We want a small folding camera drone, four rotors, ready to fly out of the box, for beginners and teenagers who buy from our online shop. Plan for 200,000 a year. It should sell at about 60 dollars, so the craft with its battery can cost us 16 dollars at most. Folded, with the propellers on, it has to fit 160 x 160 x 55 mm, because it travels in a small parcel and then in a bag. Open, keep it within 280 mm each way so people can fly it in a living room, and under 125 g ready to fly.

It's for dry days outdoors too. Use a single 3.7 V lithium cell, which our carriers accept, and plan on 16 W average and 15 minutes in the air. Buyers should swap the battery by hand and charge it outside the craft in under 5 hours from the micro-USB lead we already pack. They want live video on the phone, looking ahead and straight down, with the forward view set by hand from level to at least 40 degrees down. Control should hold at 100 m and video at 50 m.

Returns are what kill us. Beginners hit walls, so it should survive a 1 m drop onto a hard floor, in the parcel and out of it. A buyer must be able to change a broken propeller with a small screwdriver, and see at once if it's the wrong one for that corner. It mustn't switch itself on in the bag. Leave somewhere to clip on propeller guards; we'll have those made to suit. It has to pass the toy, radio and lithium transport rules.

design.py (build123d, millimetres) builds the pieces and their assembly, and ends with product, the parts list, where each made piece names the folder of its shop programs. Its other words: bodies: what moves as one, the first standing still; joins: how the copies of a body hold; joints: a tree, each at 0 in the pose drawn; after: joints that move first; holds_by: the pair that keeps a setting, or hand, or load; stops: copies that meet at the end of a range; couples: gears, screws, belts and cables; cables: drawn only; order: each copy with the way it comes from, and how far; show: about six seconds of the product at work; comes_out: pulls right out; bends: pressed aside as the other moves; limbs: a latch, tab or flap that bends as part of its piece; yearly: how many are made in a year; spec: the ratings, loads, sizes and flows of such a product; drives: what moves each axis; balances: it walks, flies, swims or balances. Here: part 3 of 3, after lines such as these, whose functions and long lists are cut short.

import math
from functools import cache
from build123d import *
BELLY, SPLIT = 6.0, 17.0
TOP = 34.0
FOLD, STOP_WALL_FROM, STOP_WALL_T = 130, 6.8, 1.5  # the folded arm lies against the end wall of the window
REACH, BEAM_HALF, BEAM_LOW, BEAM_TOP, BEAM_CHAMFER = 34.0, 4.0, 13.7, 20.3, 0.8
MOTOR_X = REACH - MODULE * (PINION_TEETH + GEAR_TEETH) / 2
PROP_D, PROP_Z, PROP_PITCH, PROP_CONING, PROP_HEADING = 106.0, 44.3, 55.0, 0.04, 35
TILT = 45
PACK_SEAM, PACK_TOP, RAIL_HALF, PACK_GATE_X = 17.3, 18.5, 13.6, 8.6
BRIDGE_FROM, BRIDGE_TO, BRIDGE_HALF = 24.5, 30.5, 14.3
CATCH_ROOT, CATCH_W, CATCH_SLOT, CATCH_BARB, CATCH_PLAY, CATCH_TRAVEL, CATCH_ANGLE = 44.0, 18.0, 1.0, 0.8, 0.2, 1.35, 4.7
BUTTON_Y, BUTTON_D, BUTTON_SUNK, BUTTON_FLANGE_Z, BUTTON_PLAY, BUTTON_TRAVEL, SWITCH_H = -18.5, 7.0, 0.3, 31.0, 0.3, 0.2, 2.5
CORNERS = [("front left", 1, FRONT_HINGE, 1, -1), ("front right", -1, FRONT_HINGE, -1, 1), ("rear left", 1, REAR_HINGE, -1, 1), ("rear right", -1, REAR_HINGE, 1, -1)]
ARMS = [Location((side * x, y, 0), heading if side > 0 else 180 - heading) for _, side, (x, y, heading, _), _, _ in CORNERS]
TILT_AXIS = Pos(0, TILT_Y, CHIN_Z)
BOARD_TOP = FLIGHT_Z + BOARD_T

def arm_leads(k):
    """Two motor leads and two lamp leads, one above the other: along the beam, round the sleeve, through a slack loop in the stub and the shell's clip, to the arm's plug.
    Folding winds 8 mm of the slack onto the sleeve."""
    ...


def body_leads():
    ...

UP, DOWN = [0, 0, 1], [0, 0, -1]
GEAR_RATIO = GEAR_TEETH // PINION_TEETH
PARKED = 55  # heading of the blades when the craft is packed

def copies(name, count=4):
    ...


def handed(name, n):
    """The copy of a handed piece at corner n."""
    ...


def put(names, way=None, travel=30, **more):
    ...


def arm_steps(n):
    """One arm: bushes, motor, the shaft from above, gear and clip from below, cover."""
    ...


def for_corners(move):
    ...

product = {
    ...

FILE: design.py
    "joints": [
        *(joint for n, (c, arm) in enumerate(zip(CORNERS, ARMS), 1) for joint in (
            {"name": "fold " + c[0], "type": "hinge", "on": "frame", "moves": "arm " + c[0], "at": (arm * Pos(Z=SPLIT)).position, "axis": [0, 0, c[3]], "range": [0, FOLD], "holds_by": [f"Detent leaf-{n}", handed("Arm", n)]},
            {"name": "rotor " + c[0], "type": "hinge", "on": "arm " + c[0], "moves": "rotor " + c[0], "at": (arm * Pos(REACH, 0, SPLIT)).position, "axis": [0, 0, c[4]]},
            {"name": "motor " + c[0], "type": "hinge", "on": "arm " + c[0], "moves": "motor " + c[0], "at": (arm * Pos(MOTOR_X, 0, SPLIT)).position, "axis": [0, 0, c[4]]})),
        {"name": "camera tilt", "type": "hinge", "on": "frame", "moves": "camera", "at": TILT_AXIS.position, "axis": [1, 0, 0], "range": [0, TILT], "holds_by": ["Friction ring-1", "Camera front-1"]},
        {"name": "power switch", "type": "slide", "on": "frame", "moves": "plunger", "at": [0, BUTTON_Y, BOARD_TOP + SWITCH_H], "axis": DOWN, "range": [0, BUTTON_TRAVEL], "holds_by": ["Switch plunger-1", "Switch body-1"]},
        # the button rests on the plunger, with room over its collar, so that it never holds the switch in
        {"name": "power button", "type": "slide", "on": "plunger", "moves": "button", "at": [0, BUTTON_Y, TOP], "axis": UP, "range": [0, BUTTON_PLAY]},
        # a finger presses the key in the tail down while the thumb draws the pack out by its ribs
        {"name": "battery", "type": "slide", "on": "frame", "moves": "battery", "at": [0, BRIDGE_FROM, PACK_SEAM], "axis": [0, 1, 0], "range": [0, 72], "comes_out": True,
         "after": {"battery catch": CATCH_ANGLE}, "holds_by": ["Battery lid-1", "Upper shell-1"]},
    ],
    "limbs": [{"name": "battery catch", "of": "Battery lid-1", "box": [[-(CATCH_W + CATCH_SLOT) / 2, CATCH_ROOT, PACK_SEAM - 0.5], [(CATCH_W + CATCH_SLOT) / 2, 62, TOP]],
               "at": [0, CATCH_ROOT, (PACK_SEAM + PACK_TOP) / 2], "axis": [-1, 0, 0], "range": [0, CATCH_ANGLE]}],
    "stops": [
        *({"joint": "fold " + c[0], "at": at, "between": [handed("Arm", n), "Upper shell-1"]} for n, c in enumerate(CORNERS, 1) for at in (0, FOLD)),
        *({"joint": "camera tilt", "at": at, "between": ["Camera front-1", "Belly cover-1"]} for at in (0, TILT)),
        {"joint": "power button", "at": 0, "between": ["Power button-1", "Switch plunger-1"]}, {"joint": "power button", "at": BUTTON_PLAY, "between": ["Power button-1", "Upper shell-1"]},
        {"joint": "power switch", "at": BUTTON_TRAVEL, "between": ["Switch plunger-1", "Switch body-1"]},
        {"joint": "battery", "at": 0, "between": ["Battery case-1", "Lower shell-1"]}, {"joint": "battery catch", "at": CATCH_ANGLE, "between": ["battery catch", "Battery case-1"]},
    ],
    "bends": [[f"Detent leaf-{n}", handed("Arm", n)] for n in range(1, 5)],
    "couples": [{"follows": "motor " + c[0], "drive": "rotor " + c[0], "ratio": -GEAR_RATIO, "between": [f"Pinion-{n}", f"Rotor gear-{n}"]} for n, c in enumerate(CORNERS, 1)],
    # 0.65 mN m/A x (1.25 A lasting, 1.6 A peak, less 0.15 A idle) x 5 x 0.9; 8800 rpm at the propeller on a full cell
    "drives": [{"joint": "rotor " + c[0], "by": [handed("Motor can", n), handed("Motor rotor", n)], "rated": 0.0032, "peak": 0.0042, "speed": 8800 * 6, "brake": False} for n, c in enumerate(CORNERS, 1)],
    "balances": True,
    # VBAT, 3.7 V, 7.2 A peak: cell - two leads of 0.5 mm2 - charging board - blade socket and header (two contacts a pole, 14 A) - planes of the flight board.
    #   Each motor, 1.6 A peak: VBAT and one low-side MOSFET with its diode (Q1 to Q4), by the inner two ways of its arm plug (2 A) and two 0.6 mm leads.
    #   All four sockets are wired alike; the CW and CCW motors differ. A blocked motor would draw 5 A, so the processor reads each one's 20 milliohm shunt
    #   through an amplifier (U7 to U10, 0.4 V an ampere), holds it to 2 A by the duty, and cuts all four when that lasts 0.3 s.
    #   Each arm lamp, about 10 mA: a resistor from VBAT and the lamp MOSFET Q5, by the outer two ways of the same plug.
    #   Nose lamps, about 10 mA each: the same MOSFET, by the four-way signal plug.
    # 3.8 V, 0.55 A peak, for the video board: VBAT through the high-side switch Q6 and a step-up converter, which holds it down to 2.8 V at the cell (0.7 to 0.9 A); by the five-way video plug (1 A), with the serial pair.
    #   There a regulator gives 3.3 V (0.6 A) for the Wi-Fi module. From that come 2.8 V (analogue and I/O) and 1.5 V (core) for both cameras, each on its ribbon.
    #   The nose camera sends JPEG: 720p live at 25 frames a second (about 12 Mbit/s), 1080p stills. The belly camera runs at 320 x 240.
    # 3.0 V, 40 mA, from the flight board's regulator: processor, gyro and accelerometer, barometer, radio, shunt amplifiers.
    # The power button switches the regulator on, and the processor holds it; when it lets go, the gates' resistors shut all four motors off.
    #   It starts the craft only when a long press follows a short one, and otherwise lets go.
    # The charging board gives the cell 350 mA from the micro-USB port.
    "cables": [*(cable for k in range(4) for cable in arm_leads(k)), *body_leads()],
    # leads have no steps: the arms' are laid before their covers go on, and the ribbons are plugged in through the hatch as the belly cover goes on
    # no lead joins the shells as they close: the signal plug and the video plug go in afterwards, through the hatch
    "order": [
        *(step for n in range(1, 5) for step in arm_steps(n)),
        {"group": "flight board", "steps": [put("Flight board-1"), put(["Signal socket-1", "Video socket-1"], DOWN, 8), put(["Switch body-1", "Switch plunger-1"], UP, 8), put(copies("Arm socket"), UP, 8), put("Battery header-1", DOWN, 8)]},
        {"group": "camera", "steps": [put("Camera front-1"), put("Nose camera-1", [0, 1, 0], 15), put("Camera back-1", [0, 1, 0], 12), put("Friction ring-1", [1, 0, 0], 6), put("Friction ring-2", [-1, 0, 0], 6)]},
        {"group": "belly", "steps": [put("Belly cover-1"), put("Belly camera-1", UP, 20), put("@camera", path=[[0, 0, 1.9], [0, 6, 6], [0, 0, 15]], turn={"at": TILT_AXIS.position, "axis": [1, 0, 0], "angle": 30})]},
        {"group": "lower shell", "steps": [put("Lower shell-1"), put(copies("Nose lamp", 2), path=[[0, 8, 0], [0, 0, 20]]), put("Video board-1", UP, 20), put(copies("Video board screw", 2), UP, 20)]},
        {"group": "battery", "steps": [{"group": "charging board", "steps": [put("Charging board-1"), put("Battery socket-1", UP, 8)]},
                                       put("Battery case-1"), put("@charging board", UP, 15), put("Cell-1", UP, 15), put("Battery lid-1", UP, 15)]},
        put("Upper shell-1"), put("Power button-1", DOWN), put("@flight board", DOWN), put(copies("Flight board screw"), DOWN, 15), put(copies("Detent leaf"), DOWN, 12),
        *(put(f"@arm {n}", DOWN) for n in range(1, 5)),
        *(put(f"Arm plug-{n}", path=[[0, way, 0], [0, 0, -20]]) for n, way in ((1, -7), (2, -7), (3, 5.5), (4, 5.5))),
        put("@lower shell", DOWN, 40), put(copies("Shell screw", 8) + copies("Pivot screw"), DOWN, 25),
        put(["Signal plug-1", "Video plug-1"], path=[[0, -7.5, 0], [0, 0, -25]]), put("@belly", DOWN), put(copies("Cover screw"), DOWN, 15),
        put([handed("Propeller", n) for n in range(1, 5)], UP, 20), put(copies("Propeller screw"), UP, 12), put("@battery", [0, 1, 0], 75),
    ],
    "show": [
        {"move": for_corners(lambda c: {"fold": FOLD, "rotor": c[4] * (PARKED - PROP_HEADING - c[3] * FOLD)}), "seconds": 1.3},
        {"move": for_corners(lambda c: {"fold": 0, "rotor": 0}), "seconds": 1.3},
        {"move": {"power switch": BUTTON_TRAVEL}, "seconds": 0.2},
        {"move": {"power switch": 0}, "seconds": 0.2},
        {"move": {"power switch": BUTTON_TRAVEL}, "seconds": 0.8},
        {"move": {"power switch": 0}, "light": True, "seconds": 0.2},
        {"move": {**for_corners(lambda c: {"rotor": 1440}), "camera tilt": TILT}, "seconds": 1.6, "steady": True},
        {"move": {**for_corners(lambda c: {"rotor": 2880}), "camera tilt": 0}, "seconds": 1.6, "steady": True},
    ],
    "spec": {"grams": 118, "size": [None, None, 50], "volts": 3.7, "watts": 16, "run_hours": 0.25, "use": "toy, outdoor"},
}
